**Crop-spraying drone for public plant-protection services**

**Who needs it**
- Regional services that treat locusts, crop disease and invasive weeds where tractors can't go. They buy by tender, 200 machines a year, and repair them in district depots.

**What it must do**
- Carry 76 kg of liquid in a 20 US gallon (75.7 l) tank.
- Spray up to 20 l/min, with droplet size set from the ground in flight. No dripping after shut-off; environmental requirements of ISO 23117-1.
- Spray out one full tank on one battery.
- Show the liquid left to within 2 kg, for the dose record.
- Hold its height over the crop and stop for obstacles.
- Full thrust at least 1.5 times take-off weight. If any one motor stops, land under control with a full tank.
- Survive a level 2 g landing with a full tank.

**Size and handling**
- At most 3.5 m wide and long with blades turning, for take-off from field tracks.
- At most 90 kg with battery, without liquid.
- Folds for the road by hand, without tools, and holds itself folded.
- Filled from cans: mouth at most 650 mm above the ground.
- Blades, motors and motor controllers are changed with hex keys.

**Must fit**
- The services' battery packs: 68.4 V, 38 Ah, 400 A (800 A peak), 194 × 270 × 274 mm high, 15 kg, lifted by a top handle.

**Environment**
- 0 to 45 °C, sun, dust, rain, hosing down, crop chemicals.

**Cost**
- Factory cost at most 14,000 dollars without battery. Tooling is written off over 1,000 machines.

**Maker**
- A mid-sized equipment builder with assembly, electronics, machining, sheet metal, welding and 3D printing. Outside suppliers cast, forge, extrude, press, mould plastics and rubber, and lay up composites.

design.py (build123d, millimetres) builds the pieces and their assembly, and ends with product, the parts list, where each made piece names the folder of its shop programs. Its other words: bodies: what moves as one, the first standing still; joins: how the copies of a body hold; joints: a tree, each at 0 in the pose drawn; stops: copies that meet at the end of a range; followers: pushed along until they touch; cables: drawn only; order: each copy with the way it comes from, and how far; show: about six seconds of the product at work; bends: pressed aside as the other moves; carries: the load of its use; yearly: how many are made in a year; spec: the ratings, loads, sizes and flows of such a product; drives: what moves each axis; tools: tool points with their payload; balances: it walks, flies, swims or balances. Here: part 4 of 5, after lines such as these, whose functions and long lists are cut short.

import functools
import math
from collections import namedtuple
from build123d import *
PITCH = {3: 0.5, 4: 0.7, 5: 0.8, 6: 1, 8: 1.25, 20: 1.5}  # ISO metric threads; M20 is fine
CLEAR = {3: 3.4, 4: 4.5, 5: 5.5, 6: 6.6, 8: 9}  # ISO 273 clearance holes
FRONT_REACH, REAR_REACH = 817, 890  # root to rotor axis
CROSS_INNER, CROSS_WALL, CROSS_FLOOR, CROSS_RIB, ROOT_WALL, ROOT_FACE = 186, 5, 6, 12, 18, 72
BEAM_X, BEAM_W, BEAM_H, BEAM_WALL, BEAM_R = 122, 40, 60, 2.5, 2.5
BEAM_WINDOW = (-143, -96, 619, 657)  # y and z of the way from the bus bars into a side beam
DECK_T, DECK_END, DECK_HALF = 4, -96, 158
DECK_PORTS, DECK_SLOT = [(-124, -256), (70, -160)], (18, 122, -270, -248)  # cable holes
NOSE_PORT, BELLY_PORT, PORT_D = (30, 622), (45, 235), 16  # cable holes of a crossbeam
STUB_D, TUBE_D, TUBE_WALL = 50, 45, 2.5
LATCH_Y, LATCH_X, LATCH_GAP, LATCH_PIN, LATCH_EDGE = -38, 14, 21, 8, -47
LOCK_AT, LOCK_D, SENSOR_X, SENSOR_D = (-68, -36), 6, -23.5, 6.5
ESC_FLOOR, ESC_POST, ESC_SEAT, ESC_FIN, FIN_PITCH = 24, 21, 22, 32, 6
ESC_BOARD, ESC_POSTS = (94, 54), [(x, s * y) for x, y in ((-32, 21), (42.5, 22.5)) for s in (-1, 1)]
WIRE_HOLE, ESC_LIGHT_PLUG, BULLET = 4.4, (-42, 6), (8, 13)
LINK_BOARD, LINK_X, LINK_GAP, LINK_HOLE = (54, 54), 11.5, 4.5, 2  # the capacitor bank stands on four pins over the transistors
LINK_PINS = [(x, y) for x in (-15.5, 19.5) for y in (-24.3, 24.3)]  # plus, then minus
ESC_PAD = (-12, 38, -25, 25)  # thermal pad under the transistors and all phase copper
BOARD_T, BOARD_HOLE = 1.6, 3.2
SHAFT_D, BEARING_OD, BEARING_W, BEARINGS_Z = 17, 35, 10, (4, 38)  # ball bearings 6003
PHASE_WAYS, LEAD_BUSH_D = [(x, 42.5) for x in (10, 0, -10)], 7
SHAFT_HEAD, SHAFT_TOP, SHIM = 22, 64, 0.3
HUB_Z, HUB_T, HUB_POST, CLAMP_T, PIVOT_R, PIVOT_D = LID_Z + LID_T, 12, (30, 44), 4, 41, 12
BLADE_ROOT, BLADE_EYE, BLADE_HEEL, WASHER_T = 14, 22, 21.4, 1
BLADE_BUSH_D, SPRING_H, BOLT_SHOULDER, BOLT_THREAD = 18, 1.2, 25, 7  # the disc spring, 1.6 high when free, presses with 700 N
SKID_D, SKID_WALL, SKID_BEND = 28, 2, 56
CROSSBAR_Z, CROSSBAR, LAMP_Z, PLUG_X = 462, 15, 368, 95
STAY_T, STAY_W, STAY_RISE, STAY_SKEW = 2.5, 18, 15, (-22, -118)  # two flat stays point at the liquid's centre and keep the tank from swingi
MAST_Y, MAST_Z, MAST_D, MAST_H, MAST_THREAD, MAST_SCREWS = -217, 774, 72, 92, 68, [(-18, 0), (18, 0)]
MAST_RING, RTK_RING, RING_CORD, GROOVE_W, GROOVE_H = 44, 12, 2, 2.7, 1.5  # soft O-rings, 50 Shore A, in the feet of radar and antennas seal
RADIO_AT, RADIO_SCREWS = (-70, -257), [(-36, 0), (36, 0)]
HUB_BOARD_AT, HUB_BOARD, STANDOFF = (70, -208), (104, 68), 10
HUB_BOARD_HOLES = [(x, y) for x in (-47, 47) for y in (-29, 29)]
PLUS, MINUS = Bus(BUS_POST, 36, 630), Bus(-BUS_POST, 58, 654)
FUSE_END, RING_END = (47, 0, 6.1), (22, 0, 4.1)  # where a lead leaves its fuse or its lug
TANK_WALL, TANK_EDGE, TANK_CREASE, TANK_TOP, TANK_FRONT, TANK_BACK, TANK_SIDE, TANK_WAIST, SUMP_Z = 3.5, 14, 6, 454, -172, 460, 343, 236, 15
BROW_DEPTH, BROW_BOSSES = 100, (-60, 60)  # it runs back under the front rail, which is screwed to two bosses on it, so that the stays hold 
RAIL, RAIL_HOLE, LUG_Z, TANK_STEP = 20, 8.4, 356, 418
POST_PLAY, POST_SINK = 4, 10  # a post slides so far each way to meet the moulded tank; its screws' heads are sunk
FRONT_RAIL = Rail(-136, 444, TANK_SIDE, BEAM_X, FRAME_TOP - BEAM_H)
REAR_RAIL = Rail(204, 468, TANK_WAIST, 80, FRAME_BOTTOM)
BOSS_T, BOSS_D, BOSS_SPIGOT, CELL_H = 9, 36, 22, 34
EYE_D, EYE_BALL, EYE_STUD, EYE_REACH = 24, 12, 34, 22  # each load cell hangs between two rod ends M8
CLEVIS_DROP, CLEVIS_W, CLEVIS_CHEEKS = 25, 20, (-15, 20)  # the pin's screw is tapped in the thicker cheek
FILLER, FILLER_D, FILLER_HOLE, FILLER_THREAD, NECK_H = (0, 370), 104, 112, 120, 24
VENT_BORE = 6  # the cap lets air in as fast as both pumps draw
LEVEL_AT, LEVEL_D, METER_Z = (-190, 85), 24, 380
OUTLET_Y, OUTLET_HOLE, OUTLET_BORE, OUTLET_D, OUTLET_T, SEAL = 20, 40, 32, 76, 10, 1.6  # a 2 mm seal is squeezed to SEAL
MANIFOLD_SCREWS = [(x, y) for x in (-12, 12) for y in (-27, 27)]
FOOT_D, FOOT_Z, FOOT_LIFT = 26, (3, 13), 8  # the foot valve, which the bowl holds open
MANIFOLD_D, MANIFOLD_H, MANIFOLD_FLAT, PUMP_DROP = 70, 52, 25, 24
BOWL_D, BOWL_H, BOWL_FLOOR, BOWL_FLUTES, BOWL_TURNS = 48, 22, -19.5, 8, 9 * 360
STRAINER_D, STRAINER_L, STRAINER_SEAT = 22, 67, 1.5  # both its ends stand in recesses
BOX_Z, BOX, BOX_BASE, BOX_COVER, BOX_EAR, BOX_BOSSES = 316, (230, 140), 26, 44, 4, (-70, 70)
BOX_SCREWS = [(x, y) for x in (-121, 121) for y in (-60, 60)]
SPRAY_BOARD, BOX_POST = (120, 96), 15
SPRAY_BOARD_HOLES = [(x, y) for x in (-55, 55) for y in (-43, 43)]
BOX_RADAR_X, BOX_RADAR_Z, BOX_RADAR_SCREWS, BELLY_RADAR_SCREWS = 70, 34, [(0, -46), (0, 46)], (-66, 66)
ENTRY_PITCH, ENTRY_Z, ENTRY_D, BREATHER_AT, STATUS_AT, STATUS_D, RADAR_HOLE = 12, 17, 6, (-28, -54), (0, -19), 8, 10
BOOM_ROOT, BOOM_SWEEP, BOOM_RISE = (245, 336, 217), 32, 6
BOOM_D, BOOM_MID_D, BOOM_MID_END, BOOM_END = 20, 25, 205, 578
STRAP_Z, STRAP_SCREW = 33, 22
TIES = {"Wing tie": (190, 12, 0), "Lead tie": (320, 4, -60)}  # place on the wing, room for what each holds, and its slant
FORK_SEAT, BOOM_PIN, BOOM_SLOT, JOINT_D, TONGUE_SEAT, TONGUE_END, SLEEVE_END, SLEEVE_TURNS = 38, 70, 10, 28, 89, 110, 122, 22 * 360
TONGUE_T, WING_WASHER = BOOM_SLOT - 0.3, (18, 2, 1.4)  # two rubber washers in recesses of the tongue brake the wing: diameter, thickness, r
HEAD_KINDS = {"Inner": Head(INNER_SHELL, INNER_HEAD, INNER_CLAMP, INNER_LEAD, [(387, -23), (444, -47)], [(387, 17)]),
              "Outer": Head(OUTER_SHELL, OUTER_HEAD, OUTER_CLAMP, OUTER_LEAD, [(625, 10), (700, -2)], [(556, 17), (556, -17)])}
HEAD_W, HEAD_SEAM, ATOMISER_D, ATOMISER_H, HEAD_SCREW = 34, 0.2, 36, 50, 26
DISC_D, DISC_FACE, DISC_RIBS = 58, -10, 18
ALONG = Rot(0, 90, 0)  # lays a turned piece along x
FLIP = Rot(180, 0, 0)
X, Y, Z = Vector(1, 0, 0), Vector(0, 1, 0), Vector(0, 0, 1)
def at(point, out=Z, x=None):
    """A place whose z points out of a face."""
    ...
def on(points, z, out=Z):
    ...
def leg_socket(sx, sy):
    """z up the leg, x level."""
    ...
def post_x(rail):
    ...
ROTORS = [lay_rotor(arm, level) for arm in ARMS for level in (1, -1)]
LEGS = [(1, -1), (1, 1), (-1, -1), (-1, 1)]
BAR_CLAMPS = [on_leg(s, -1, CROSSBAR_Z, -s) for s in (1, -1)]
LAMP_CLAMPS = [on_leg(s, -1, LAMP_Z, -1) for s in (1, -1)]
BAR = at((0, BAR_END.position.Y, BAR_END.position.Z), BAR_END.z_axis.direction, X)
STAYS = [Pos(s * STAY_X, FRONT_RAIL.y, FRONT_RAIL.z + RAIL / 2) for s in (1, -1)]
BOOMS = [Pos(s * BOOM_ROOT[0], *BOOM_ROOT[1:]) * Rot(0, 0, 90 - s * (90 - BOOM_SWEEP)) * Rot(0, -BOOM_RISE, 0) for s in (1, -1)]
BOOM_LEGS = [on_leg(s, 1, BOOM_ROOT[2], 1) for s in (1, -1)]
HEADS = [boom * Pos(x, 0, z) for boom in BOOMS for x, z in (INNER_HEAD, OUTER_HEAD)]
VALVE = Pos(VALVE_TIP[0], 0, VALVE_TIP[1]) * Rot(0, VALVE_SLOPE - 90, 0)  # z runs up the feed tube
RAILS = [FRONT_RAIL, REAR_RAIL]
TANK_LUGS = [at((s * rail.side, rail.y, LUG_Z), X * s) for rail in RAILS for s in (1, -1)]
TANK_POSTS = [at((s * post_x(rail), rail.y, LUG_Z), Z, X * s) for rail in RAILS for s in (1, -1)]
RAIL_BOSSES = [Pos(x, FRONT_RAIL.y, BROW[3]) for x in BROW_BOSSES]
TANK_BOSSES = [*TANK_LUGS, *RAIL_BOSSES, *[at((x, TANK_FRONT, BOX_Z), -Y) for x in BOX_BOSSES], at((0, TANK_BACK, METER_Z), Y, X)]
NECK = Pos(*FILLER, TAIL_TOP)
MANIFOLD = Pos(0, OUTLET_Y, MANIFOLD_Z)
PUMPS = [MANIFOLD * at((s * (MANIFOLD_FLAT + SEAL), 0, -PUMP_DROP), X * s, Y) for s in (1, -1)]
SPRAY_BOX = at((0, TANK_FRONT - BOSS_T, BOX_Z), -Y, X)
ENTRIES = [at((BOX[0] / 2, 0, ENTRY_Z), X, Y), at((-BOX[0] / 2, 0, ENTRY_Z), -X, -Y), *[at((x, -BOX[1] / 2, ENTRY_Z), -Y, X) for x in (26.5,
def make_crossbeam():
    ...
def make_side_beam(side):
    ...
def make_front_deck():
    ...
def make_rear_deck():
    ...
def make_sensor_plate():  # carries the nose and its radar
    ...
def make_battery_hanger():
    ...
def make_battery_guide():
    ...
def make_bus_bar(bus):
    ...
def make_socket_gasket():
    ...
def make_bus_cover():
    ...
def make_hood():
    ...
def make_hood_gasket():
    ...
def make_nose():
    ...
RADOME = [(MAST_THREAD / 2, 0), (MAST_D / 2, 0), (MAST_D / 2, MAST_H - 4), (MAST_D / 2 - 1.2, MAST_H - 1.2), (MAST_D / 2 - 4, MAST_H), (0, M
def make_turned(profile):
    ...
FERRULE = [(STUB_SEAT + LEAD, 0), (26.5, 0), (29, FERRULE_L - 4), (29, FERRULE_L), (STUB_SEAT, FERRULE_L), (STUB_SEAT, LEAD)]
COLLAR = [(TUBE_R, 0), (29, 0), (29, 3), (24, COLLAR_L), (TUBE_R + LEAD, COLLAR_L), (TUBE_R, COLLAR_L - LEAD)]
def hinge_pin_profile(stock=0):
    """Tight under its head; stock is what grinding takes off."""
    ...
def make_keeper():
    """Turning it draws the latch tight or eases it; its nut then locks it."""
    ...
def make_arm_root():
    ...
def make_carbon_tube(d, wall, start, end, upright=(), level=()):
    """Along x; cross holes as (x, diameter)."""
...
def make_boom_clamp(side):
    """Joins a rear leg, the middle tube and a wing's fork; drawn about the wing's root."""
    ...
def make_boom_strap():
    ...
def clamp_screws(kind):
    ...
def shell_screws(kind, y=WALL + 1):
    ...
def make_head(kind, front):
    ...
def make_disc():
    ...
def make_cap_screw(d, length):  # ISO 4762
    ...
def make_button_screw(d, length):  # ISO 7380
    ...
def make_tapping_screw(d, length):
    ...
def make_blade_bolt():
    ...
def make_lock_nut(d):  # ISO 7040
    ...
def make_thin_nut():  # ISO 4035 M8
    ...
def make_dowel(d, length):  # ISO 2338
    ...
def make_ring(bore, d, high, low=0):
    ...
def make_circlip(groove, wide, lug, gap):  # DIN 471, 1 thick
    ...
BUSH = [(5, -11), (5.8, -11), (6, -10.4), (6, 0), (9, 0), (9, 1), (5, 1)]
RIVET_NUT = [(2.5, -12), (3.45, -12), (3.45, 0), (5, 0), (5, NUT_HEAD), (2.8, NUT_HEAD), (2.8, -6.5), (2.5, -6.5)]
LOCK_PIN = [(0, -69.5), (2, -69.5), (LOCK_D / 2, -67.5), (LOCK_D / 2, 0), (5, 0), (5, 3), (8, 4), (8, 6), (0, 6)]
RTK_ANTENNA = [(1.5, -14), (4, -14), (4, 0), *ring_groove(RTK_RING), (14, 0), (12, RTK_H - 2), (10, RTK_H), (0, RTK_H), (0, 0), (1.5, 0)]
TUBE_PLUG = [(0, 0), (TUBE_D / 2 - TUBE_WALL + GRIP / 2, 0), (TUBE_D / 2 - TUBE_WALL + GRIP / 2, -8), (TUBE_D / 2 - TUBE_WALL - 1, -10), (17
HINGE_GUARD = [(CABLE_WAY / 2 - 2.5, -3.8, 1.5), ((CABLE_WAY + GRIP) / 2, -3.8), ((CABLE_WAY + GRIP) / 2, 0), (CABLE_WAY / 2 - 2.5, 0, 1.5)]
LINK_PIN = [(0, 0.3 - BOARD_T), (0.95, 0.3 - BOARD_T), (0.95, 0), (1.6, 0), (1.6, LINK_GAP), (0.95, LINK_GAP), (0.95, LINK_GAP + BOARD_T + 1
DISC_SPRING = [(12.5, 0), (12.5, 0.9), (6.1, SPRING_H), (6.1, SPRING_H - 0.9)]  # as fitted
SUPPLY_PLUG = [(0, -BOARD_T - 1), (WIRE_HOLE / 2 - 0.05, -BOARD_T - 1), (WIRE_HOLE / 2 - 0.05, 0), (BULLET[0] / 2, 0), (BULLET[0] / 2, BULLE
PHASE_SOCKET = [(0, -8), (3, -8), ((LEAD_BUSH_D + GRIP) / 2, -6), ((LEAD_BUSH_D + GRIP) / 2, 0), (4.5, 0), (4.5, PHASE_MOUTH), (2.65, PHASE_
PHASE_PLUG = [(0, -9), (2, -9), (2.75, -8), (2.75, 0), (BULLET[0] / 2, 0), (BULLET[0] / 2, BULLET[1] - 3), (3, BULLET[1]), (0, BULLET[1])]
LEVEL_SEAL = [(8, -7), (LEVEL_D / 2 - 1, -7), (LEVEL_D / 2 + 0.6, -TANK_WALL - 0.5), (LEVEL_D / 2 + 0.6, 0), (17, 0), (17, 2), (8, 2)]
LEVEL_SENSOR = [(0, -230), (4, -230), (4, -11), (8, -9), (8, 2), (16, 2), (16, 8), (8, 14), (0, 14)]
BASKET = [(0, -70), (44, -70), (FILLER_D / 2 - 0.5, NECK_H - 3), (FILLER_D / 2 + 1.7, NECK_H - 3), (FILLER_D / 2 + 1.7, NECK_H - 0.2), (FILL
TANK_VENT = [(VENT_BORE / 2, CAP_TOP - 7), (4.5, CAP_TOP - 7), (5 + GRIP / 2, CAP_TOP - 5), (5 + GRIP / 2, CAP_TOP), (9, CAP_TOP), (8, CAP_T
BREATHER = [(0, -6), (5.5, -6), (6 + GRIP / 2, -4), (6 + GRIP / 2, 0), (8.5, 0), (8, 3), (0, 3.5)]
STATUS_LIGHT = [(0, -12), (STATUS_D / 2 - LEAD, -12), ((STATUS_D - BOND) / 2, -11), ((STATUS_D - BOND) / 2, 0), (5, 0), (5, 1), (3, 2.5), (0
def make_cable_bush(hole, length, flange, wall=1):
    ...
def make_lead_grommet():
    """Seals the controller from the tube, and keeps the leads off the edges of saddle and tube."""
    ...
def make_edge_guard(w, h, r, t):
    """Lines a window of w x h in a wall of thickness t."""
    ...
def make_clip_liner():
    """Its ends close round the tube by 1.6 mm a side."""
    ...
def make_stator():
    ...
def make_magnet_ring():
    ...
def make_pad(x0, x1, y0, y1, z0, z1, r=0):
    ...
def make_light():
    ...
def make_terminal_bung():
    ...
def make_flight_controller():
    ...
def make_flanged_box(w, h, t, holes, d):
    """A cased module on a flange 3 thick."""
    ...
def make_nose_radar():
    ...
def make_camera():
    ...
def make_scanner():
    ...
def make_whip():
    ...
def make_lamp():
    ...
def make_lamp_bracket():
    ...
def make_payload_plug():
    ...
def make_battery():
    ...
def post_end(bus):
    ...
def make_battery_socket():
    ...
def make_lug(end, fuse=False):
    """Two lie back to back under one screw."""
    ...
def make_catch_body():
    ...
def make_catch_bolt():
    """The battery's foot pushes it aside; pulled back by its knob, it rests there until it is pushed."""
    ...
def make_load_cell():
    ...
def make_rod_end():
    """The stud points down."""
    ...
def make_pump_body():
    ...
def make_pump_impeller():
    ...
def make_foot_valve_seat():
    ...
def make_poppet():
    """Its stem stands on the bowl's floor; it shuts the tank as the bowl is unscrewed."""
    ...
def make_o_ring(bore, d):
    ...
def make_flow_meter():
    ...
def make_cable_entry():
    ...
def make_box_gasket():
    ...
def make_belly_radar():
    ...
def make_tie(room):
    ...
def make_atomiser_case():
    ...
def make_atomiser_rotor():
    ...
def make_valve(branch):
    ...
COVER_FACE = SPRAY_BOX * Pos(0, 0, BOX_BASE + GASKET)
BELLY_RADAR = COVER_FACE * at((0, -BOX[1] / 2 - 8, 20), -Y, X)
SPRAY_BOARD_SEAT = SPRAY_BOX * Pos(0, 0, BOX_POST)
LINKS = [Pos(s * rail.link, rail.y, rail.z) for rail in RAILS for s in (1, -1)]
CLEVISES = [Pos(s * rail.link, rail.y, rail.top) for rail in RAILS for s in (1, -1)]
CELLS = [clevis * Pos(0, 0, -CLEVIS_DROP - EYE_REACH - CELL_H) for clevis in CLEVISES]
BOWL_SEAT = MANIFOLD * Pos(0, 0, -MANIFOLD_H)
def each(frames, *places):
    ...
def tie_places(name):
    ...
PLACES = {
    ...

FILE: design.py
    "Leg bolt": [leg_socket(*leg) * SOCKET_CROSS * Pos(0, 0, 18) for leg in LEGS],
    "Leg nut": [leg_socket(*leg) * SOCKET_CROSS * Pos(0, 0, -18) * FLIP for leg in LEGS],
    "Leg clamp": [*BAR_CLAMPS, *LAMP_CLAMPS],
    "Crossbar": [BAR],
    "Crossbar screw": each(BAR_CLAMPS, clamp_screw(SKID_D, STAY_T + CROSSBAR)),
    "Payload plug": [BAR * Pos(PLUG_X, 0, 0)],
    "Lamp": LAMP_CLAMPS,
    "Lamp bracket": LAMP_CLAMPS,
    "Lamp screw": each(LAMP_CLAMPS, clamp_screw(SKID_D, 3)),
    # tank and spraying
    "Tank": [Location()],
    "Tank boss": TANK_BOSSES,
    "Tank insert": each(TANK_BOSSES, Pos(0, 0, BOSS_T)),
    "Front rail": [Pos(0, FRONT_RAIL.y, FRONT_RAIL.z)],
    "Rear rail": [Pos(0, REAR_RAIL.y, REAR_RAIL.z)],
    "Front post": TANK_POSTS[:2],
    "Rear post": TANK_POSTS[2:],
    "Tank bolt": each(TANK_LUGS, Pos(0, 0, BOSS_T + RAIL - POST_SINK)),
    "Post screw": [Pos(s * post_x(rail), rail.y, rail.z + RAIL / 2 - POST_SINK) for rail in RAILS for s in (1, -1)],
    "Rail washer": each(RAIL_BOSSES, Pos(0, 0, BOSS_T)),
    "Rail screw": on([(x, FRONT_RAIL.y) for x in BROW_BOSSES], FRONT_RAIL.z + RAIL / 2),
    "Front link": LINKS[:2],
    "Rear link": LINKS[2:],
    "Clevis": CLEVISES,
    "Rod end": each(CELLS, Pos(0, 0, CELL_H + EYE_REACH), Pos(0, 0, -EYE_REACH) * FLIP),
    "Jam nut": each(CELLS, Pos(0, 0, CELL_H), FLIP),
    "Clevis screw": [*each(LINKS, clevis_pin(0)), *each(CELLS, clevis_pin(-EYE_REACH)), *each(CLEVISES, clevis_pin(-CLEVIS_DROP))],
    "Right stay": STAYS[:1],
    "Left stay": STAYS[1:],
    "Stay screw": each(STAYS, Pos(0, 0, STAY_T)),
    "Load cell": CELLS,
    "Front cell screw": each(CLEVISES[:2], Pos(0, 0, BEAM_WALL)),
    "Rear cell screw": each(CLEVISES[2:], Pos(0, 0, CROSS_FLOOR)),
    "Filler neck": [NECK],
    "Filler basket": [NECK],
    "Tank cap": [NECK],
    "Cap seal": [NECK * Pos(0, 0, NECK_H + SEAL - 2)],
    "Tank vent": [NECK],
    "Level seal": [Pos(*LEVEL_AT, TANK_TOP)],
    "Level sensor": [Pos(*LEVEL_AT, TANK_TOP)],
    "Tank outlet": [at((0, OUTLET_Y, SUMP_Z), -Z)],
    "Outlet insert": each([MANIFOLD], *on(MANIFOLD_SCREWS, 0, -Z)),
    "Manifold": [MANIFOLD],
    "Manifold screw": each([BOWL_SEAT], *on(MANIFOLD_SCREWS, 0, -Z)),
    "Foot valve seat": [MANIFOLD],
    "Poppet": [MANIFOLD],
    "Outlet seal": [MANIFOLD],
    "Strainer": [BOWL_SEAT * Pos(0, 0, BOWL_FLOOR)],
    "Filter bowl": [BOWL_SEAT],
    "Bowl seal": [BOWL_SEAT * Pos(0, 0, SEAL / 2)],
    "Pump body": PUMPS,
    "Pump impeller": PUMPS,
    "Pump seal": each(PUMPS, FLIP),
    "Flow meter": [TANK_BOSSES[-1] * Pos(0, 0, BOSS_T)],
    "Spray box": [SPRAY_BOX],
    "Boss washer": each(TANK_BOSSES[-3:], Pos(0, 0, BOSS_T + 5)),
    "Boss screw": each(TANK_BOSSES[-3:], Pos(0, 0, BOSS_T + 6.6)),
    "Cable entry": each([SPRAY_BOX], *ENTRIES),
    "Spray board": [SPRAY_BOARD_SEAT],
    "Box radar": [SPRAY_BOX * Pos(BOX_RADAR_X, 0, BOX_RADAR_Z)],
    "Spray board screw": [*each([SPRAY_BOARD_SEAT], *on(SPRAY_BOARD_HOLES, BOARD_T)), *each([SPRAY_BOX], *on(BOX_RADAR_POSTS, BOX_RADAR_Z + 3))],
    "Box gasket": [SPRAY_BOX * Pos(0, 0, BOX_BASE)],
    "Spray box cover": [COVER_FACE],
    "Breather": [COVER_FACE * Pos(*BREATHER_AT, BOX_COVER)],
    "Status light": [COVER_FACE * Pos(*STATUS_AT, BOX_COVER)],
    "Box screw": each([COVER_FACE], *on(BOX_SCREWS, BOX_EAR)),
    "Radar bush": [COVER_FACE * at((0, 0.4 - BOX[1] / 2, 20), -Y)],
    "Height radar": [BELLY_RADAR],
    "Height radar screw": each([BELLY_RADAR], *on([(x, 0) for x in BELLY_RADAR_SCREWS], 3)),
    # boom
    "Right boom clamp": [Pos(BOOMS[0].position)],
    "Left boom clamp": [Pos(BOOMS[1].position)],
    "Boom strap": each(BOOM_LEGS, *[Pos(0, 0, z) for z in (STRAP_Z, -STRAP_Z)]),
    "Strap screw": each(BOOM_LEGS, *STRAP_SCREWS),
    "Middle tube": [Pos(0, *BOOM_ROOT[1:])],
    "Boom fork": each(BOOMS, ALONG),
    "Boom pin": each(BOOMS, Pos(BOOM_PIN, 0, -12)),
    "Boom tongue": each(BOOMS, ALONG),
    "Wing washer": each(BOOMS, *[at((BOOM_PIN, 0, s * (TONGUE_T / 2 - WING_WASHER[2])), Z * s) for s in (1, -1)]),
    "Boom sleeve": each(BOOMS, ALONG),
    "Wing tube": BOOMS,
    "Wing tie": tie_places("Wing tie"),
    "Lead tie": tie_places("Lead tie"),
    **{f"{kind} head {half}": BOOMS for kind in HEAD_KINDS for half in ("front", "back")},
    "Shell screw": each(BOOMS, *shell_screws("Inner"), *shell_screws("Outer")),
    "Head screw": each(BOOMS, *clamp_screws("Inner"), *clamp_screws("Outer")),
    "Atomiser case": HEADS,
    "Atomiser rotor": HEADS,
    "Atomiser screw": each(HEADS, *[at((0, s * 21, HEAD_SCREW), Y * s) for s in (1, -1)]),
    "Spray disc": HEADS,
    "Disc screw": each(HEADS, at((0, 0, DISC_FACE - 2), -Z)),
    "Inner valve": each(HEADS[::2], VALVE),
    "Outer valve": each(HEADS[1::2], VALVE),
}


def placed(name, piece):
    return [place * piece for place in PLACES[name]]


if __name__ == "__main__":
    assembly = Compound(children=[
        *placed("Crossbeam", make_crossbeam()),  # Crossbeam
        *placed("Right side beam", make_side_beam(1)),  # Right side beam
        *placed("Left side beam", make_side_beam(-1)),  # Left side beam
        *placed("Beam screw", make_cap_screw(5, 12)),  # Beam screw
        *placed("Front deck", make_front_deck()),  # Front deck
        *placed("Port bush", make_cable_bush(PORT_D, CROSS_FLOOR + 1, 20)),  # Port bush
        *placed("Beam guard", make_edge_guard(BEAM_WINDOW[1] - BEAM_WINDOW[0], BEAM_WINDOW[3] - BEAM_WINDOW[2], 6, BEAM_WALL)),  # Beam guard
        *placed("Deck guard", make_edge_guard(DECK_SLOT[1] - DECK_SLOT[0], DECK_SLOT[3] - DECK_SLOT[2], 5, DECK_T)),  # Deck guard
        *placed("Rear deck", make_rear_deck()),  # Rear deck
        *placed("Deck screw", make_cap_screw(5, 12)),  # Deck screw
        *placed("Corner screw", make_cap_screw(5, 16)),  # Corner screw
        *placed("Battery hanger", make_battery_hanger()),  # Battery hanger
        *placed("Rivet nut", make_turned(RIVET_NUT)),  # Rivet nut
        *placed("Hanger screw", make_button_screw(5, 16)),  # Hanger screw
        *placed("Battery", make_battery()),  # Battery
        *placed("Catch body", make_catch_body()),  # Catch body
        *placed("Catch bolt", make_catch_bolt()),  # Catch bolt
        *placed("Catch screw", make_button_screw(5, 20)),  # Catch screw
        *placed("Battery guide", make_battery_guide()),  # Battery guide
        *placed("Guide screw", make_button_screw(5, 20)),  # Guide screw
        *placed("Battery socket", make_battery_socket()),  # Battery socket
        *placed("Socket gasket", make_socket_gasket()),  # Socket gasket
        *placed("Socket screw", make_cap_screw(4, 8)),  # Socket screw
        *placed("Plus bar", make_bus_bar(PLUS)),  # Plus bar
        *placed("Minus bar", make_bus_bar(MINUS)),  # Minus bar
        *placed("Bus screw", make_cap_screw(8, 16)),  # Bus screw
        *placed("Motor fuse", make_lug(FUSE_END, True)),  # Motor fuse
        *placed("Feed fuse", make_lug(FUSE_END, True)),  # Feed fuse
        *placed("Payload fuse", make_lug(FUSE_END, True)),  # Payload fuse
        *placed("Ring lug", make_lug(RING_END)),  # Ring lug
        *placed("Lug screw", make_cap_screw(5, 10)),  # Lug screw
        *placed("Bus cover", make_bus_cover()),  # Bus cover
        *placed("Bus cover screw", make_cap_screw(3, 8)),  # Bus cover screw
        *placed("Flight controller", make_flight_controller()),  # Flight controller
        *placed("Radio", make_flanged_box(60, 26, 16, RADIO_SCREWS, CLEAR[3])),  # Radio
        *placed("Avionics screw", make_cap_screw(3, 6)),  # Avionics screw
        *placed("Standoff", make_ring(3, 4.2, STANDOFF)),  # Standoff
        *placed("Hub board", make_board(HUB_BOARD, (BOARD_HOLE, HUB_BOARD_HOLES))),  # Hub board
        *placed("Hub board screw", make_cap_screw(3, 6)),  # Hub board screw
        *placed("Hood", make_hood()),  # Hood
        *placed("Hood gasket", make_hood_gasket()),  # Hood gasket
        *placed("Hood screw", make_button_screw(4, 8)),  # Hood screw
        *placed("Scanning radar", make_scanner()),  # Scanning radar
        *placed("Mast seal", make_o_ring(MAST_RING, RING_CORD)),  # Mast seal
        *placed("Radome", make_turned(RADOME)),  # Radome
        *placed("Mast screw", make_button_screw(4, 8)),  # Mast screw
        *placed("RTK antenna", make_turned(RTK_ANTENNA)),  # RTK antenna
        *placed("Antenna seal", make_o_ring(RTK_RING, RING_CORD)),  # Antenna seal
        *placed("Antenna nut", make_lock_nut(8)),  # Antenna nut
        *placed("Sensor plate", make_sensor_plate()),  # Sensor plate
        *placed("Plate screw", make_cap_screw(4, 10)),  # Plate screw
        *placed("Nose radar", make_nose_radar()),  # Nose radar
        *placed("Radar screw", make_cap_screw(4, 8)),  # Radar screw
        *placed("Nose", make_nose()),  # Nose
        *placed("Nose screw", make_button_screw(4, 8)),  # Nose screw
        *placed("Camera", make_camera()),  # Camera
        *placed("Camera nut", make_lock_nut(8)),  # Camera nut
        *placed("Arm root", make_arm_root()),  # Arm root
        *placed("Root screw", make_cap_screw(6, 20)),  # Root screw
        *placed("Front stub", make_stub(FRONT_REACH)),  # Front stub
        *placed("Rear stub", make_stub(REAR_REACH)),  # Rear stub
        *placed("Stub pin", make_dowel(6, 55)),  # Stub pin
        *placed("Ferrule", make_turned(FERRULE)),  # Ferrule
        *placed("Hinge block", make_hinge_block()),  # Hinge block
        *placed("Block guard", make_turned(HINGE_GUARD)),  # Block guard
        *placed("Keeper", make_keeper()),  # Keeper
        *placed("Keeper nut", make_thin_nut()),  # Keeper nut
        *placed("Lock sensor", make_dowel(SENSOR_D, 12)),  # Lock sensor
        *placed("Hinge pin", make_turned(hinge_pin_profile())),  # Hinge pin
        *placed("Hinge circlip", make_circlip(9.6, 1.8, 3.3, 2.4)),  # Hinge circlip
        *placed("Lock pin", make_turned(LOCK_PIN)),  # Lock pin
        *placed("Knuckle", make_knuckle()),  # Knuckle
        *placed("Knuckle guard", make_turned(HINGE_GUARD)),  # Knuckle guard
        *placed("Hinge bush", make_turned(BUSH)),  # Hinge bush
        *placed("Knuckle bolt", make_cap_screw(6, 80)),  # Knuckle bolt
        *placed("Latch lever", make_latch_lever()),  # Latch lever
        *placed("Lever pin", make_dowel(LATCH_PIN, 60)),  # Lever pin
        *placed("Collar", make_turned(COLLAR)),  # Collar
        *placed("Arm tube", make_arm_tube()),  # Arm tube
        *placed("Tube plug", make_turned(TUBE_PLUG)),  # Tube plug
        *placed("Saddle", make_saddle()),  # Saddle
        *placed("Lead grommet", make_lead_grommet()),  # Lead grommet
        *placed("Saddle screw", make_cap_screw(5, 20)),  # Saddle screw
        *placed("Controller case", make_controller_case()),  # Controller case
        *placed("Controller gasket", make_controller_gasket()),  # Controller gasket
        *placed("Thermal pad", make_pad(*ESC_PAD, ESC_SEAT - 1.25, ESC_SEAT)),  # Thermal pad
        *placed("Controller board", make_board(ESC_BOARD, (BOARD_HOLE, ESC_POSTS), (WIRE_HOLE, ESC_WIRES), (LINK_HOLE, ESC_PINS))),  # Controller board
        *placed("Link pin", make_turned(LINK_PIN)),  # Link pin
        *placed("Link board", make_board(LINK_BOARD, (LINK_HOLE, LINK_PINS))),  # Link board
        *placed("Supply plug", make_turned(SUPPLY_PLUG)),  # Supply plug
        *placed("Controller board screw", make_cap_screw(3, 5)),  # Controller board screw
        *placed("Terminal bung", make_terminal_bung()),  # Terminal bung
        *placed("Phase socket", make_turned(PHASE_SOCKET)),  # Phase socket
        *placed("Phase plug", make_turned(PHASE_PLUG)),  # Phase plug
        *placed("Motor bush", make_cable_bush(LEAD_BUSH_D, 3, 8.4)),  # Motor bush
        *placed("Red light", make_light()),  # Red light
        *placed("Green light", make_light()),  # Green light
        *placed("Controller screw", make_cap_screw(4, 25)),  # Controller screw
        *placed("Motor mount", make_motor_mount()),  # Motor mount
        *placed("Mount dowel", make_dowel(6, 8)),  # Mount dowel
        *placed("Mount bolt", make_cap_screw(5, 20)),  # Mount bolt
        *placed("Pod brace", make_pod_brace()),  # Pod brace
        *placed("Brace screw", make_button_screw(4, 6)),  # Brace screw
        *placed("Right pod cover", make_pod_cover(-1)),  # Right pod cover
        *placed("Left pod cover", make_pod_cover(1)),  # Left pod cover
        *placed("Clip liner", make_clip_liner()),  # Clip liner
        *placed("Pod cover screw", make_button_screw(4, 12)),  # Pod cover screw
        *placed("Whip clamp", make_slit_clamp(STUB_D)),  # Whip clamp
        *placed("Whip antenna", make_whip()),  # Whip antenna
        *placed("Whip screw", make_cap_screw(5, 20)),  # Whip screw
        *placed("Motor base", make_motor_base()),  # Motor base
        *placed("Motor screw", make_cap_screw(5, 16)),  # Motor screw
        *placed("Stator", make_stator()),  # Stator
        *placed("Stator pin", make_dowel(8, 20)),  # Stator pin
        *placed("Bearing outer ring", make_ring(24.7, BEARING_OD, BEARING_W)),  # Bearing outer ring
        *placed("Bearing inner ring", make_ring(SHAFT_D, 24.2, BEARING_W)),  # Bearing inner ring
        *placed("Motor shaft", make_turned(shaft_profile())),  # Motor shaft
        *placed("Shaft shim", make_ring(SHAFT_D + 0.1, 24, SHIM)),  # Shaft shim
        *placed("Shaft circlip", make_circlip(16.2, 2.3, 3.8, 3.3)),  # Shaft circlip
        *placed("Rotor bell", make_rotor_bell()),  # Rotor bell
        *placed("Rotor can", make_turned(ROTOR_CAN)),  # Rotor can
        *placed("Magnet ring", make_magnet_ring()),  # Magnet ring
        *placed("Motor lid", make_motor_lid()),  # Motor lid
        *placed("Propeller hub", make_propeller_hub()),  # Propeller hub
        *placed("Blade clamp", make_blade_clamp()),  # Blade clamp
        *placed("Hub screw", make_button_screw(5, 45)),  # Hub screw
        *placed("Blade bolt", make_blade_bolt()),  # Blade bolt
        *placed("Blade washer", make_ring(PIVOT_D + 0.2, 36, WASHER_T)),  # Blade washer
        *placed("Blade spring", make_turned(DISC_SPRING)),  # Blade spring
        *placed("Blade bush", make_turned(blade_bush_profile())),  # Blade bush
        *placed("Anticlockwise core", make_blade_core(1)),  # Anticlockwise core
        *placed("Clockwise core", make_blade_core(-1)),  # Clockwise core
        *placed("Anticlockwise blade", make_blade(1)),  # Anticlockwise blade
        *placed("Clockwise blade", make_blade(-1)),  # Clockwise blade
        *placed("Skid foot", make_skid_foot()),  # Skid foot
        *placed("Foot saddle", make_foot_saddle()),  # Foot saddle
        *placed("Foot screw", make_cap_screw(6, 45)),  # Foot screw
        *placed("Skid", make_skid()),  # Skid
        *placed("Leg socket", make_leg_socket()),  # Leg socket
        *placed("Leg screw", make_cap_screw(8, 20)),  # Leg screw
        *placed("Heel screw", make_cap_screw(8, 70)),  # Heel screw
        *placed("Leg bolt", make_cap_screw(6, 45)),  # Leg bolt
        *placed("Leg nut", make_lock_nut(6)),  # Leg nut
        *placed("Leg clamp", make_slit_clamp(SKID_D)),  # Leg clamp
        *placed("Crossbar", make_crossbar()),  # Crossbar
        *placed("Crossbar screw", make_cap_screw(5, 35)),  # Crossbar screw
        *placed("Payload plug", make_payload_plug()),  # Payload plug
        *placed("Lamp", make_lamp()),  # Lamp
        *placed("Lamp bracket", make_lamp_bracket()),  # Lamp bracket
        *placed("Lamp screw", make_cap_screw(5, 20)),  # Lamp screw
        *placed("Tank", make_tank()),  # Tank
        *placed("Tank boss", make_turned(TANK_BOSS)),  # Tank boss
        *placed("Tank insert", make_ring(8, 9, 0, -12)),  # Tank insert
        *placed("Front rail", make_rail(FRONT_RAIL)),  # Front rail
        *placed("Rear rail", make_rail(REAR_RAIL)),  # Rear rail
        *placed("Front post", make_post(FRONT_RAIL)),  # Front post
        *placed("Rear post", make_post(REAR_RAIL)),  # Rear post
        *placed("Tank bolt", make_cap_screw(8, 20)),  # Tank bolt
        *placed("Post screw", make_cap_screw(8, 25)),  # Post screw
        *placed("Rail washer", make_ring(8.4, 24, 2)),  # Rail washer
        *placed("Rail screw", make_cap_screw(8, 35)),  # Rail screw
        *placed("Front link", make_link(FRONT_RAIL)),  # Front link
        *placed("Rear link", make_link(REAR_RAIL)),  # Rear link
        *placed("Clevis", make_clevis()),  # Clevis
        *placed("Rod end", make_rod_end()),  # Rod end
        *placed("Jam nut", make_thin_nut()),  # Jam nut
        *placed("Clevis screw", make_cap_screw(8, 35)),  # Clevis screw
        *placed("Right stay", make_stay(1)),  # Right stay
        *placed("Left stay", make_stay(-1)),  # Left stay
        *placed("Stay screw", make_cap_screw(5, 12)),  # Stay screw
        *placed("Load cell", make_load_cell()),  # Load cell
        *placed("Front cell screw", make_cap_screw(8, 12)),  # Front cell screw
        *placed("Rear cell screw", make_cap_screw(8, 16)),  # Rear cell screw
        *placed("Filler neck", make_turned(FILLER_NECK)),  # Filler neck
        *placed("Filler basket", make_turned(BASKET)),  # Filler basket
        *placed("Tank cap", make_tank_cap()),  # Tank cap
        *placed("Cap seal", make_ring(108, 122, 2)),  # Cap seal

        *placed("Tank vent", make_turned(TANK_VENT)),  # Tank vent
        *placed("Level seal", make_turned(LEVEL_SEAL)),  # Level seal
        *placed("Level sensor", make_turned(LEVEL_SENSOR)),  # Level sensor
        *placed("Tank outlet", make_tank_outlet()),  # Tank outlet
        *placed("Outlet insert", make_ring(5, 6, 0, -7)),  # Outlet insert
        *placed("Manifold", make_manifold()),  # Manifold
        *placed("Manifold screw", make_cap_screw(5, 60)),  # Manifold screw
        *placed("Foot valve seat", make_foot_valve_seat()),  # Foot valve seat
        *placed("Poppet", make_poppet()),  # Poppet
        *placed("Outlet seal", make_ring(OUTLET_BORE, 45, 2)),  # Outlet seal
        *placed("Strainer", make_ring(STRAINER_D - 2, STRAINER_D, STRAINER_L)),  # Strainer
        *placed("Filter bowl", make_filter_bowl()),  # Filter bowl
        *placed("Bowl seal", make_o_ring(38, 2)),  # Bowl seal
        *placed("Pump body", make_pump_body()),  # Pump body
        *placed("Pump impeller", make_pump_impeller()),  # Pump impeller
        *placed("Pump seal", make_ring(20, 28, 2)),  # Pump seal
        *placed("Flow meter", make_flow_meter()),  # Flow meter
        *placed("Spray box", make_spray_box()),  # Spray box
        *placed("Boss washer", make_ring(8.4, 16, 1.6)),  # Boss washer
        *placed("Boss screw", make_cap_screw(8, 16)),  # Boss screw
        *placed("Cable entry", make_cable_entry()),  # Cable entry
        *placed("Spray board", make_board(SPRAY_BOARD, (BOARD_HOLE, SPRAY_BOARD_HOLES))),  # Spray board
        *placed("Box radar", make_flanged_box(70, 80, 18, BOX_RADAR_SCREWS, CLEAR[3])),  # Box radar
        *placed("Spray board screw", make_tapping_screw(2.9, 9.5)),  # Spray board screw
        *placed("Box gasket", make_box_gasket()),  # Box gasket
        *placed("Spray box cover", make_spray_box_cover()),  # Spray box cover
        *placed("Breather", make_turned(BREATHER)),  # Breather
        *placed("Status light", make_turned(STATUS_LIGHT)),  # Status light
        *placed("Box screw", make_tapping_screw(4.2, 16)),  # Box screw
        *placed("Radar bush", make_cable_bush(RADAR_HOLE, 3.5, 13, 3.5)),  # Radar bush
        *placed("Height radar", make_belly_radar()),  # Height radar
        *placed("Height radar screw", make_tapping_screw(4.2, 13)),  # Height radar screw
        *placed("Right boom clamp", make_boom_clamp(1)),  # Right boom clamp
        *placed("Left boom clamp", make_boom_clamp(-1)),  # Left boom clamp
        *placed("Boom strap", make_boom_strap()),  # Boom strap
        *placed("Strap screw", make_cap_screw(5, 30)),  # Strap screw
        *placed("Middle tube", make_carbon_tube(BOOM_MID_D, 1.5, -BOOM_MID_END, BOOM_MID_END)),  # Middle tube
        *placed("Boom fork", make_boom_fork()),  # Boom fork
        *placed("Boom pin", make_dowel(6, 24)),  # Boom pin
        *placed("Boom tongue", make_boom_tongue()),  # Boom tongue
        *placed("Wing washer", make_ring(6.4, *WING_WASHER[:2])),  # Wing washer
        *placed("Boom sleeve", make_turned(SLEEVE)),  # Boom sleeve
        *placed("Wing tube", make_carbon_tube(BOOM_D, 1.5, TONGUE_SEAT, BOOM_END)),  # Wing tube
        *placed("Wing tie", make_tie(TIES["Wing tie"][1])),  # Wing tie
        *placed("Lead tie", make_tie(TIES["Lead tie"][1])),  # Lead tie
        *placed("Inner head front", make_head("Inner", True)),  # Inner head front
        *placed("Inner head back", make_head("Inner", False)),  # Inner head back
        *placed("Outer head front", make_head("Outer", True)),  # Outer head front
        *placed("Outer head back", make_head("Outer", False)),  # Outer head back
        *placed("Shell screw", make_tapping_screw(3.5, 13)),  # Shell screw
        *placed("Head screw", make_tapping_screw(3.5, 12)),  # Head screw
        *placed("Atomiser case", make_atomiser_case()),  # Atomiser case
        *placed("Atomiser rotor", make_atomiser_rotor()),  # Atomiser rotor
        *placed("Atomiser screw", make_button_screw(3, 8)),  # Atomiser screw
        *placed("Spray disc", make_disc()),  # Spray disc
        *placed("Disc screw", make_cap_screw(3, 6)),  # Disc screw
        *placed("Inner valve", make_valve(True)),  # Inner valve
        *placed("Outer valve", make_valve(False)),  # Outer valve
    ])


# ---------------------------------------------------------------- product

ALU, SHEET, ACETAL, STAINLESS, CARBON = "aluminium 6061-T6", "aluminium 5052-H32", "acetal (POM)", "stainless steel 304", "carbon fibre epoxy"
BLACK, SILVER, HARD_COAT, PAINT = "#17181b anodised aluminium", "#aaa49b anodised aluminium", "#55534f hard anodised aluminium", "#17181b paint"
PLASTIC, RUBBER, TUBE, GREEN, WHITE = "#151618 plastic", "black rubber", "#1b1d21 plastic", "#12863a plastic", "#e6e0d2 plastic"
MOTOR = "frameless outrunner motor 100 x 30, 36 slots, 42 magnets, 45 KV, 68 V 80 A, 132 A peak"
PUMP = "impeller pump with brushless motor 68 V 110 W, 12 l/min, with its driver, lip seal and swivel inlet"
ATOMISER = "sealed brushless atomiser motor 36 x 50, 68 V 125 W, 10000 rpm, with its driver"
FLOODLIGHT = "LED floodlight 12 V 10 W on its bracket"
CATCH = "spring bolt latch 14 x 14, travel 10, with bevelled nose, knob and rest position"
FUSE = "cable limiter fuse {} A, 125 V DC, breaks 10 kA, with M5 tab and crimp barrel"
FOOT_VALVE = "spring-loaded shut-off valve cartridge M26 x 1.5 for suction filters, opened by its stem, FKM"


def xyz(vector):
    return [round(v, 4) for v in vector]


def male(d, start, end, pitch=None):
    return {"male": True, "d": d, "pitch": pitch or PITCH[d], "from": start, "to": end}


def female(d, start, end, pitch=None):
    return male(d, start, end, pitch) | {"male": False}


def made(folder, material, finish, *threads):
    return {"folder": folder, "material": material, "finish": finish} | ({"threads": threads} if threads else {})


def bought(name, material, finish, grams, *threads):
    return {"bought": name, "material": material, "finish": finish, "grams": grams} | ({"threads": threads} if threads else {})


def standard(name):
    return {"bought": name}


# Standard screws, nuts and dowels are stainless, and every screw in metal is set with medium threadlocker. The outdoor plastics are UV-stabilised.
PIECES = {
    "Crossbeam": made("crossbeam", ALU, BLACK),
    "Right side beam": made("right_side_beam", ALU, BLACK),
    "Left side beam": made("left_side_beam", ALU, BLACK),
    "Beam screw": standard("ISO4762 M5x12"),
    "Front deck": made("front_deck", SHEET, BLACK),
    "Port bush": bought("slit push-in cable bush 16 x 14", "rubber EPDM", RUBBER, 1),
    "Beam guard": bought("grommet strip for 2.5 mm sheet, cut to 160", "rubber EPDM", RUBBER, 1),
    "Deck guard": bought("grommet strip for 4 mm sheet, cut to 243", "rubber EPDM", RUBBER, 2),
    "Rear deck": made("rear_deck", SHEET, BLACK),
    "Deck screw": standard("ISO4762 M5x12"),
    "Corner screw": standard("ISO4762 M5x16"),
    "Battery hanger": made("battery_hanger", SHEET, BLACK),
    "Rivet nut": bought("blind rivet nut M5, flat head, sheet 0.5-3, steel", "zinc steel", "zinc steel", 2, female(5, (0, 0, -6.5), (0, 0, -12))),
    "Hanger screw": standard("ISO7380 M5x16"),
    "Battery": bought("lithium battery 18S 68.4 V 38 Ah 400 A, 800 A peak, with management board, protection, fuse, thermistors, precharge and on-off switch", "aluminium", "#9c9a96 paint", 15000),
    "Catch body": bought(CATCH, "aluminium", BLACK, 38),
    "Catch bolt": bought(CATCH, STAINLESS, "stainless steel", 55),
    "Catch screw": standard("ISO7380 M5x20"),
    "Battery guide": made("battery_guide", ACETAL, PLASTIC),
    "Guide screw": standard("ISO7380 M5x20"),
    "Battery socket": bought("sealed floating battery socket 100 V 400 A, 800 A peak, with sleeved M8 posts", "PA6-GF30 V0", PLASTIC, 210, *[female(8, post_end(bus), xyz(Vector(post_end(bus)) + Z * 14)) for bus in (PLUS, MINUS)]),
    "Socket gasket": made("socket_gasket", "foam", RUBBER),
    "Socket screw": standard("ISO4762 M4x8"),
    "Plus bar": made("plus_bar", "copper", "tin"),
    "Minus bar": made("minus_bar", "copper", "tin"),
    "Bus screw": standard("ISO4762 M8x16"),
    "Motor fuse": bought(FUSE.format(100), "ceramic", "white plastic", 14),
    "Feed fuse": bought(FUSE.format(5), "ceramic", "white plastic", 12),
    "Payload fuse": bought(FUSE.format(25), "ceramic", "white plastic", 12),
    "Ring lug": bought("crimp cable lug M5, tinned", "copper", "tin", 5),
    "Lug screw": standard("ISO4762 M5x10"),
    "Bus cover": made("bus_cover", "PBT-GF30", PLASTIC),
    "Bus cover screw": standard("ISO4762 M3x8"),
    "Flight controller": bought("flight controller in a finned case, two processors, two inertial units, barometer, RTK receiver, three CAN ports, two supply inputs, 12 V 8 W", "aluminium", "aluminium", 260),
    "Radio": bought("radio link 2.4 and 5.8 GHz with video input and camera supply, 12 V 5 W", "aluminium", BLACK, 45),
    "Avionics screw": standard("ISO4762 M3x6"),
    "Standoff": standard("STANDOFF M3x10"),
    "Hub board": made("hub_board", "FR4", "green plastic"),
    "Hub board screw": standard("ISO4762 M3x6"),
    "Hood": made("hood", "ASA", GREEN),
    "Hood gasket": made("hood_gasket", "foam", RUBBER),
    "Hood screw": standard("ISO7380 M4x8"),
    "Scanning radar": bought("360 degree scanning radar, 12 V 9 W", "aluminium", "dark grey plastic", 240, male(MAST_THREAD, (0, 0, 0), (0, 0, 10), 1.5), *[female(4, (x, y, 0), (x, y, 8)) for x, y in MAST_SCREWS]),
    "Mast seal": standard(f"ORING {MAST_RING}x{RING_CORD}") | {"material": "silicone"},
    "Radome": made("radome", ACETAL, PLASTIC, female(MAST_THREAD, (0, 0, 0), (0, 0, 11), 1.5)),
    "Mast screw": standard("ISO7380 M4x8"),
    "RTK antenna": bought("helical RTK antenna with M8 stud, 5 V 0.2 W", "ASA", PLASTIC, 30, male(8, (0, 0, 0), (0, 0, -14))),
    "Antenna seal": standard(f"ORING {RTK_RING}x{RING_CORD}") | {"material": "silicone"},
    "Antenna nut": standard("ISO7040 M8"),
    "Sensor plate": made("sensor_plate", SHEET, BLACK),
    "Plate screw": standard("ISO4762 M4x10"),
    "Nose radar": bought("forward imaging radar with tinted window, 12 V 7 W", "PC", "#33222a plastic", 260),
    "Radar screw": standard("ISO4762 M4x8"),
    "Nose": made("nose", "ASA", GREEN),
    "Nose screw": standard("ISO7380 M4x8"),
    "Camera": bought("pilot camera with M8 stud, 12 V 2 W", "aluminium", PLASTIC, 35, male(8, (0, 0, 0), (0, 0, -13))),
    "Camera nut": standard("ISO7040 M8"),
    "Arm root": made("arm_root", ALU, BLACK),
    "Root screw": standard("ISO4762 M6x20"),
    "Front stub": bought("carbon tube 50 x 45 x 201, cut and drilled", CARBON, TUBE, 116),
    "Rear stub": bought("carbon tube 50 x 45 x 274, cut and drilled", CARBON, TUBE, 158),
    "Stub pin": standard("ISO2338 6x55"),
    "Ferrule": made("ferrule", ALU, BLACK),
    "Hinge block": made("hinge_block", ALU, BLACK),
    "Block guard": bought("push-in edge guard 34 x 29 x 3.8", "rubber EPDM", RUBBER, 1),
    "Keeper": made("keeper", "stainless steel 420", "stainless steel", male(8, (0, 0, -60), (0, 0, -68))),
    "Keeper nut": standard("ISO4035 M8"),
    "Lock sensor": bought("inductive sensor 6.5 x 12, senses all metals at 2 mm, 12 V 0.1 W", STAINLESS, "stainless steel", 3),
    "Hinge pin": made("hinge_pin", "stainless steel 420", "stainless steel"),
    "Hinge circlip": bought("shaft circlip DIN 471 10 x 1, groove 9.6 x 1.1", "stainless spring steel 301", "stainless steel", 0.4),
    "Lock pin": bought("detent pin 6 x 63 with button head, stainless", STAINLESS, "stainless steel", 20),
    "Knuckle": made("knuckle", ALU, BLACK),
    "Knuckle guard": bought("push-in edge guard 34 x 29 x 3.8", "rubber EPDM", RUBBER, 1),
    "Hinge bush": bought("flanged composite bush 10 x 12 x 12, flange 18", "mild steel strip with sintered bronze and PTFE lining", "tin-plated steel", 4.2),
    "Knuckle bolt": standard("ISO4762 M6x80"),
    "Latch lever": made("latch_lever", "aluminium 7075-T6", "#26272b hard anodised aluminium"),
    "Lever pin": bought("hardened dowel pin 8 m6 x 60, stainless, ISO 8734", "stainless steel 420", "stainless steel", 23),
    "Collar": made("collar", ALU, BLACK),
    "Arm tube": bought("carbon tube 45 x 40 x 523.5, cut and drilled", CARBON, TUBE, 268),
    "Tube plug": bought("blind push-in plug for a 40 bore", "rubber EPDM", RUBBER, 6),
    "Saddle": made("saddle", "aluminium 6063-T6", BLACK),
    "Lead grommet": bought("slit four-way sealing grommet 20 x 11, cables 2 to 6", "rubber EPDM", RUBBER, 3),
    "Saddle screw": standard("ISO4762 M5x20"),
    "Controller case": made("controller_case", ALU, "#8d8880 anodised aluminium"),
    "Controller gasket": made("controller_gasket", "foam", RUBBER),
    "Thermal pad": bought("thermal pad 50 x 50 x 1.25, 6 W/mK", "silicone", "grey rubber", 8),
    "Controller board": made("controller_board", "FR4", "green plastic"),
    "Link pin": bought("board-to-board power pin 1.9 with collar 3.2 x 4.5, 30 A", "copper", "tin", 0.4),
    "Link board": made("link_board", "FR4", "green plastic"),
    "Supply plug": bought("bullet socket for boards with its sleeved plug, 5.5, 100 A, keyed by colour", "brass", PLASTIC, 5),
    "Controller board screw": standard("ISO4762 M3x5"),
    "Terminal bung": bought("rectangular blanking plug 10 x 32", "rubber EPDM", RUBBER, 3),
    "Phase socket": bought("sealed push-in bullet socket 5.5, 100 A, with solder tail", "rubber EPDM", RUBBER, 3),
    "Phase plug": bought("sleeved bullet plug 5.5, 100 A", "brass", PLASTIC, 3),
    "Motor bush": bought("push-in cable bush 7 x 5", "rubber EPDM", RUBBER, 0.1),
    "Red light": bought("potted LED light, red, 12 V 1 W", "PC", "#f08a8a plastic", 2),
    "Green light": bought("potted LED light, green, 12 V 1 W", "PC", "#8fe0b0 plastic", 2),
    "Controller screw": standard("ISO4762 M4x25"),
    "Motor mount": made("motor_mount", ALU, BLACK),
    "Mount dowel": standard("ISO2338 6x8"),
    "Mount bolt": standard("ISO4762 M5x20"),
    "Pod brace": made("pod_brace", SHEET, SILVER),
    "Brace screw": standard("ISO7380 M4x6"),
    "Right pod cover": made("right_pod_cover", "PA6-GF30", "#77777b plastic"),
    "Left pod cover": made("left_pod_cover", "PA6-GF30", "#77777b plastic"),
    "Clip liner": bought("self-adhesive rubber strip 14 x 3, 50 Shore A, cut to 103", "rubber EPDM", RUBBER, 5),
    "Pod cover screw": standard("ISO7380 M4x12"),
    "Whip clamp": made("whip_clamp", ALU, BLACK),
    "Whip antenna": bought("whip antenna 2.4 and 5.8 GHz with mounting lug", "TPU", PLASTIC, 22),
    "Whip screw": standard("ISO4762 M5x20"),
    "Motor base": made("motor_base", ALU, SILVER),
    "Motor screw": standard("ISO4762 M5x16"),
    "Stator": bought(MOTOR, "electrical steel M270-35A", "copper", 880),
    "Stator pin": standard("ISO2338 8x20"),
    "Bearing outer ring": standard("BEARING 6003"),
    "Bearing inner ring": standard("BEARING 6003"),
    "Motor shaft": made("motor_shaft", "stainless steel 420", "stainless steel"),
    "Shaft shim": bought("shim ring 17 x 24 x 0.3, stainless, DIN 988", STAINLESS, "stainless steel", 0.5),
    "Shaft circlip": bought("shaft circlip DIN 471 17 x 1, groove 16.2 x 1.1", "stainless spring steel 301", "stainless steel", 0.8),
    "Rotor bell": made("rotor_bell", ALU, SILVER),
    "Rotor can": made("rotor_can", "mild steel S235", "#aaa49b nickel"),
    "Magnet ring": bought(MOTOR, "neodymium", "nickel", 160),
    "Motor lid": made("motor_lid", SHEET, BLACK),
    "Propeller hub": made("propeller_hub", "aluminium 7075-T6", HARD_COAT),
    "Blade clamp": made("blade_clamp", ALU, HARD_COAT),
    "Hub screw": standard("ISO7380 M5x45"),
    "Blade bolt": bought("low-head propeller shoulder screw 12 x 25, M8, stainless A4-80, with locking patch", STAINLESS, "stainless steel", 33, male(8, (0, 0, -BOLT_SHOULDER), (0, 0, -BOLT_SHOULDER - BOLT_THREAD))),
    "Blade washer": bought("thrust washer 12.2 x 36 x 1, stainless with PTFE face", STAINLESS, "stainless steel", 6),
    "Blade spring": bought("disc spring DIN 2093 B, 25 x 12.2 x 0.9, 862 N, stainless", "stainless spring steel 301", "stainless steel", 2.6),
    "Blade bush": made("blade_bush", ALU, HARD_COAT),
    "Anticlockwise core": made("anticlockwise_core", "PA6-GF30", PLASTIC),
    "Clockwise core": made("clockwise_core", "PA6-GF30", PLASTIC),
    "Anticlockwise blade": made("anticlockwise_blade", "PA6-GF30", PLASTIC),
    "Clockwise blade": made("clockwise_blade", "PA6-GF30", PLASTIC),
    "Skid": made("skid", ALU, PAINT),
    "Skid foot": made("skid_foot", ALU, BLACK),
    "Foot saddle": made("foot_saddle", ALU, BLACK),
    "Foot screw": standard("ISO4762 M6x45"),
    "Leg socket": made("leg_socket", ALU, BLACK),
    "Leg screw": standard("ISO4762 M8x20"),
    "Heel screw": standard("ISO4762 M8x70"),
    "Leg bolt": standard("ISO4762 M6x45"),
    "Leg nut": standard("ISO7040 M6"),
    "Leg clamp": made("leg_clamp", ALU, BLACK),
    "Crossbar": made("crossbar", ALU, BLACK),
    "Crossbar screw": standard("ISO4762 M5x35"),
    "Payload plug": bought("sealed payload plug and socket, 8 pins, 80 V 30 A, in a spring clip", "PA6", "#5a5d62 plastic", 40),
    "Lamp": bought(FLOODLIGHT, "aluminium", "#e9e8dc plastic", 90),
    "Lamp bracket": bought(FLOODLIGHT, "aluminium", PAINT, 15),
    "Lamp screw": standard("ISO4762 M5x20"),
    "Tank": made("tank", "HDPE", WHITE),
    "Tank boss": made("tank_boss", "HDPE", PLASTIC),
    "Tank insert": standard("INSERT M8x12"),
    "Front rail": made("front_rail", "aluminium 7075-T6", BLACK),
    "Rear rail": made("rear_rail", "aluminium 7075-T6", BLACK),
    "Front post": made("front_post", ALU, BLACK),
    "Rear post": made("rear_post", ALU, BLACK),
    "Tank bolt": standard("ISO4762 M8x20"),
    "Post screw": standard("ISO4762 M8x25"),
    "Front link": made("front_link", ALU, BLACK),
    "Rear link": made("rear_link", ALU, BLACK),
    "Clevis": made("clevis", ALU, BLACK),
    "Rod end": bought("rod end M8, male, bore 8, 10 kN, stainless, stud cut to 34", STAINLESS, "stainless steel", 29, male(8, (0, 0, -EYE_STUD), (0, 0, -17))),
    "Jam nut": standard("ISO4035 M8"),
    "Clevis screw": standard("ISO4762 M8x35"),
    "Right stay": made("right_stay", STAINLESS, "stainless steel"),
    "Left stay": made("left_stay", STAINLESS, "stainless steel"),
    "Stay screw": standard("ISO4762 M5x12"),
    "Load cell": bought("S-beam load cell 200 kg, M8, bridge for 3 to 10 V", STAINLESS, "stainless steel", 90, female(8, (0, 0, 0), (0, 0, 12)), female(8, (0, 0, CELL_H), (0, 0, CELL_H - 12))),
    "Front cell screw": standard("ISO4762 M8x12"),
    "Rear cell screw": standard("ISO4762 M8x16"),
    "Filler neck": made("filler_neck", "HDPE", WHITE, male(FILLER_THREAD, (0, 0, 9), (0, 0, NECK_H), 3)),
    "Filler basket": bought("basket strainer 104 x 90, 30 mesh", "PP", "#d8d8d0 plastic", 30),
    "Tank cap": made("tank_cap", "HDPE", "#4c5058 plastic", female(FILLER_THREAD, (0, 0, 6), (0, 0, NECK_H - 4), 3)),
    "Cap seal": bought("flat seal 108 x 122 x 2, FKM", "rubber FKM", RUBBER, 8),
    "Tank vent": bought(f"push-in umbrella vent valve 10, {VENT_BORE} clear, opens at 3 mbar", "rubber FKM", RUBBER, 2),
    "Level seal": bought("push-in tank grommet 24 x 16", "rubber FKM", RUBBER, 4),
    "Level sensor": bought("capacitive level probe 16 x 230, 5 V, output 0.5 to 4.5 V", "PP", PLASTIC, 35),
    "Tank outlet": made("tank_outlet", "HDPE", WHITE),
    "Outlet insert": standard("INSERT M5x7"),
    "Manifold": made("manifold", ACETAL, PLASTIC, female(36, (0, 0, SEAL - MANIFOLD_H), (0, 0, BOWL_THREAD), 1.5)),
    "Manifold screw": standard("ISO4762 M5x60"),
    "Foot valve seat": bought(FOOT_VALVE, "PP", PLASTIC, 4, male(FOOT_D, (0, 0, FOOT_Z[1]), (0, 0, FOOT_Z[0]), 1.5)),
    "Poppet": bought(FOOT_VALVE, "PP", PLASTIC, 5),
    "Outlet seal": bought("flat seal 32 x 45 x 2, FKM", "rubber FKM", RUBBER, 3),
    "Strainer": bought("mesh strainer tube 22 x 67, 50 mesh", STAINLESS, "stainless steel", 8),
    "Filter bowl": made("filter_bowl", ACETAL, PLASTIC, male(36, (0, 0, 4.4), (0, 0, 13), 1.5)),
    "Bowl seal": standard("ORING 38x2") | {"material": "rubber FKM"},
    "Pump body": bought(PUMP, "PP-GF30", "#2a2b2e plastic", 250, male(20, (0, 0, 0), (0, 0, -11), 1.5)),
    "Pump impeller": bought(PUMP, "PP-GF30", PLASTIC, 90),
    "Pump seal": bought("flat seal 20 x 28 x 2, FKM", "rubber FKM", RUBBER, 1),
    "Flow meter": bought("two-channel electromagnetic flow meter, 1 to 15 l/min, 12 V 1 W", "PP-GF30", PLASTIC, 190),
    "Spray box": made("spray_box", "ASA", PLASTIC),
    "Boss washer": standard("ISO7089 M8"),
    "Boss screw": standard("ISO4762 M8x16"),
    "Cable entry": bought("slit four-way cable entry grommet for a 48 slot, cables 3 to 6, IP65", "TPE", RUBBER, 8),
    "Spray board": made("spray_board", "FR4", "green plastic"),
    "Box radar": bought("obstacle radar module 77 GHz, 12 V 3 W", "PC", "dark grey plastic", 90),
    "Spray board screw": standard("TAPPING 2.9x9.5"),
    "Box gasket": made("box_gasket", "foam", RUBBER),
    "Spray box cover": made("spray_box_cover", "ASA", "#403f42 plastic"),
    "Breather": bought("push-in membrane breather 12", "TPE", RUBBER, 1),
    "Status light": bought("sealed LED indicator 8, white, 3 V 5 mA", "PC", "white plastic", 2),
    "Box screw": standard("TAPPING 4.2x16"),
    "Radar bush": bought("slit push-in cable bush 10 x 3", "rubber EPDM", RUBBER, 0.4),
    "Height radar": bought("terrain radar 24 GHz, 12 V 2 W", "aluminium", "#b8b4a8 paint", 110),
    "Height radar screw": standard("TAPPING 4.2x13"),
    "Right boom clamp": made("right_boom_clamp", "PA12", PLASTIC),
    "Left boom clamp": made("left_boom_clamp", "PA12", PLASTIC),
    "Boom strap": made("boom_strap", ALU, BLACK),
    "Strap screw": standard("ISO4762 M5x30"),
    "Middle tube": bought("carbon tube 25 x 22 x 410", CARBON, TUBE, 70),
    "Boom fork": made("boom_fork", ALU, BLACK),
    "Boom pin": standard("ISO2338 6x24"),
    "Boom tongue": made("boom_tongue", ALU, "#17181b hard anodised aluminium", male(JOINT_D, (0, 0, SLEEVE_THREAD - 3), (0, 0, TONGUE_END), 2)),
    "Wing washer": bought("flat washer 6.4 x 18 x 2, EPDM, 70 Shore A", "rubber EPDM", RUBBER, 0.6),
    "Boom sleeve": made("boom_sleeve", ACETAL, PLASTIC, female(JOINT_D, (0, 0, SLEEVE_THREAD), (0, 0, TONGUE_END), 2)),
    "Wing tube": bought("carbon tube 20 x 17 x 485", CARBON, TUBE, 66),
    "Wing tie": bought("cable tie 4.8 x 200, black, UV-stable", "PA6", PLASTIC, 1.2),
    "Lead tie": bought("cable tie 4.8 x 120, black, UV-stable", "PA6", PLASTIC, 0.9),
    "Inner head front": made("inner_head_front", "PA6-GF30", "#25272b plastic"),
    "Inner head back": made("inner_head_back", "PA6-GF30", "#25272b plastic"),
    "Outer head front": made("outer_head_front", "PA6-GF30", "#25272b plastic"),
    "Outer head back": made("outer_head_back", "PA6-GF30", "#25272b plastic"),
    "Shell screw": standard("TAPPING 3.5x13"),
    "Head screw": standard("TAPPING 3.5x12"),
    "Atomiser case": bought(ATOMISER, "aluminium", BLACK, 140, *[female(3, (0, s * ATOMISER_D / 2, HEAD_SCREW), (0, s * (ATOMISER_D / 2 - 7), HEAD_SCREW)) for s in (1, -1)]),
    "Atomiser rotor": bought(ATOMISER, STAINLESS, "stainless steel", 50, female(3, (0, 0, DISC_FACE), (0, 0, DISC_FACE + 7))),
    "Atomiser screw": standard("ISO7380 M3x8"),
    "Spray disc": made("spray_disc", ACETAL, "#34363b plastic"),
    "Disc screw": standard("ISO4762 M3x6"),
    "Inner valve": bought("diaphragm anti-drip valve 0.3 bar with feed tube and branch, FKM", "PP", PLASTIC, 15),
    "Outer valve": bought("diaphragm anti-drip valve 0.3 bar with feed tube, FKM", "PP", PLASTIC, 14),
    "Rail washer": bought("large washer ISO7093 M8, 24 x 2, stainless", STAINLESS, "stainless steel", 6),
    "Rail screw": standard("ISO4762 M8x35"),
}


def copies(name, k=0, among=1):
    """The copies of a piece, or the k-th of so many equal shares of them."""
    count = len(PLACES[name]) // among
    return [f"{name}-{i + 1}" for i in range(k * count, (k + 1) * count)]


def share(names, k, among):
    return [copy for name in names for copy in copies(name, k, among)]


def one(name, k=0):
    return f"{name}-{k + 1}"


def place_of(copy):
    name, number = copy.rsplit("-", 1)
    return PLACES[name][int(number) - 1]


def heading(place, way=Z):
    return xyz((place * Pos(way)).position - place.position)


def stub(k):
    return one("Rear stub" if k > 1 else "Front stub", k % 2)


def pod_cover(k):
    return one("Left pod cover" if k % 2 else "Right pod cover", k // 2)


def light(j):
    return one("Green light" if j > 3 else "Red light", j % 4)


def blades(j, part="blade"):
    sense = ROTORS[j].sense
    return copies(f"Anticlockwise {part}" if sense > 0 else f"Clockwise {part}", sum(r.sense == sense for r in ROTORS[:j]), 4)


def boom_clamp(k):
    return one("Left boom clamp" if k else "Right boom clamp")


def head(j, half):
    return one(f"{'Outer' if j % 2 else 'Inner'} head {half}", j // 2)


SIDES = ["right", "left"]
NOZZLES = [f"{side} {which} disc" for side in SIDES for which in ("inner", "outer")]
ON_ARM = ["Knuckle", "Hinge bush", "Knuckle bolt", "Lever pin", "Collar", "Arm tube", "Tube plug", "Saddle", "Saddle screw", "Controller case", "Thermal pad", "Controller board", "Controller board screw", "Terminal bung", "Motor bush",
          "Knuckle guard", "Lead grommet", "Controller gasket", "Link pin", "Link board", "Supply plug", "Phase socket", "Phase plug", "Pod brace", "Brace screw",
          "Controller screw", "Motor mount", "Mount dowel", "Mount bolt", "Clip liner", "Pod cover screw", "Motor base", "Motor screw", "Stator", "Stator pin", "Bearing outer ring"]
ON_ROTOR = ["Bearing inner ring", "Motor shaft", "Shaft shim", "Shaft circlip", "Rotor bell", "Rotor can", "Magnet ring", "Motor lid", "Propeller hub", "Blade clamp", "Hub screw", "Blade bolt", "Blade washer", "Blade spring"]
HEAD_HALVES = [f"{kind} head {half}" for kind in HEAD_KINDS for half in ("front", "back")]
ON_WING = ["Boom tongue", "Wing washer", *TIES, "Wing tube", *HEAD_HALVES, "Shell screw", "Head screw", "Atomiser case", "Atomiser screw", "Inner valve", "Outer valve"]
BODIES, JOINS, JOINTS, STOPS, DRIVES = {"frame": copies("Crossbeam")}, [], [], [], []


def join(how, a, b):
    """Each of the copies a to its share of the copies b."""
    a, b = ([c] if c.rsplit("-", 1)[-1].isdigit() else copies(c) for c in (a, b))
    JOINS.extend([copy, b[i * len(b) // len(a)], how] for i, copy in enumerate(a))


def joint(name, kind, base, members, place, way=Z, **more):
    """A joint and the body that it moves have one name."""
    BODIES[name] = members
    JOINTS.append({"name": name, "type": kind, "on": base, "moves": name, "at": xyz(place.position), "axis": heading(place, way), **more})


def stop(name, angle, a, b):
    STOPS.append({"joint": name, "at": angle, "between": [a, b]})


def drive(name, fixed, moving, rated, peak, rpm):
    DRIVES.append({"joint": name, "by": [fixed, moving], "rated": rated, "peak": peak, "speed": 6 * rpm})
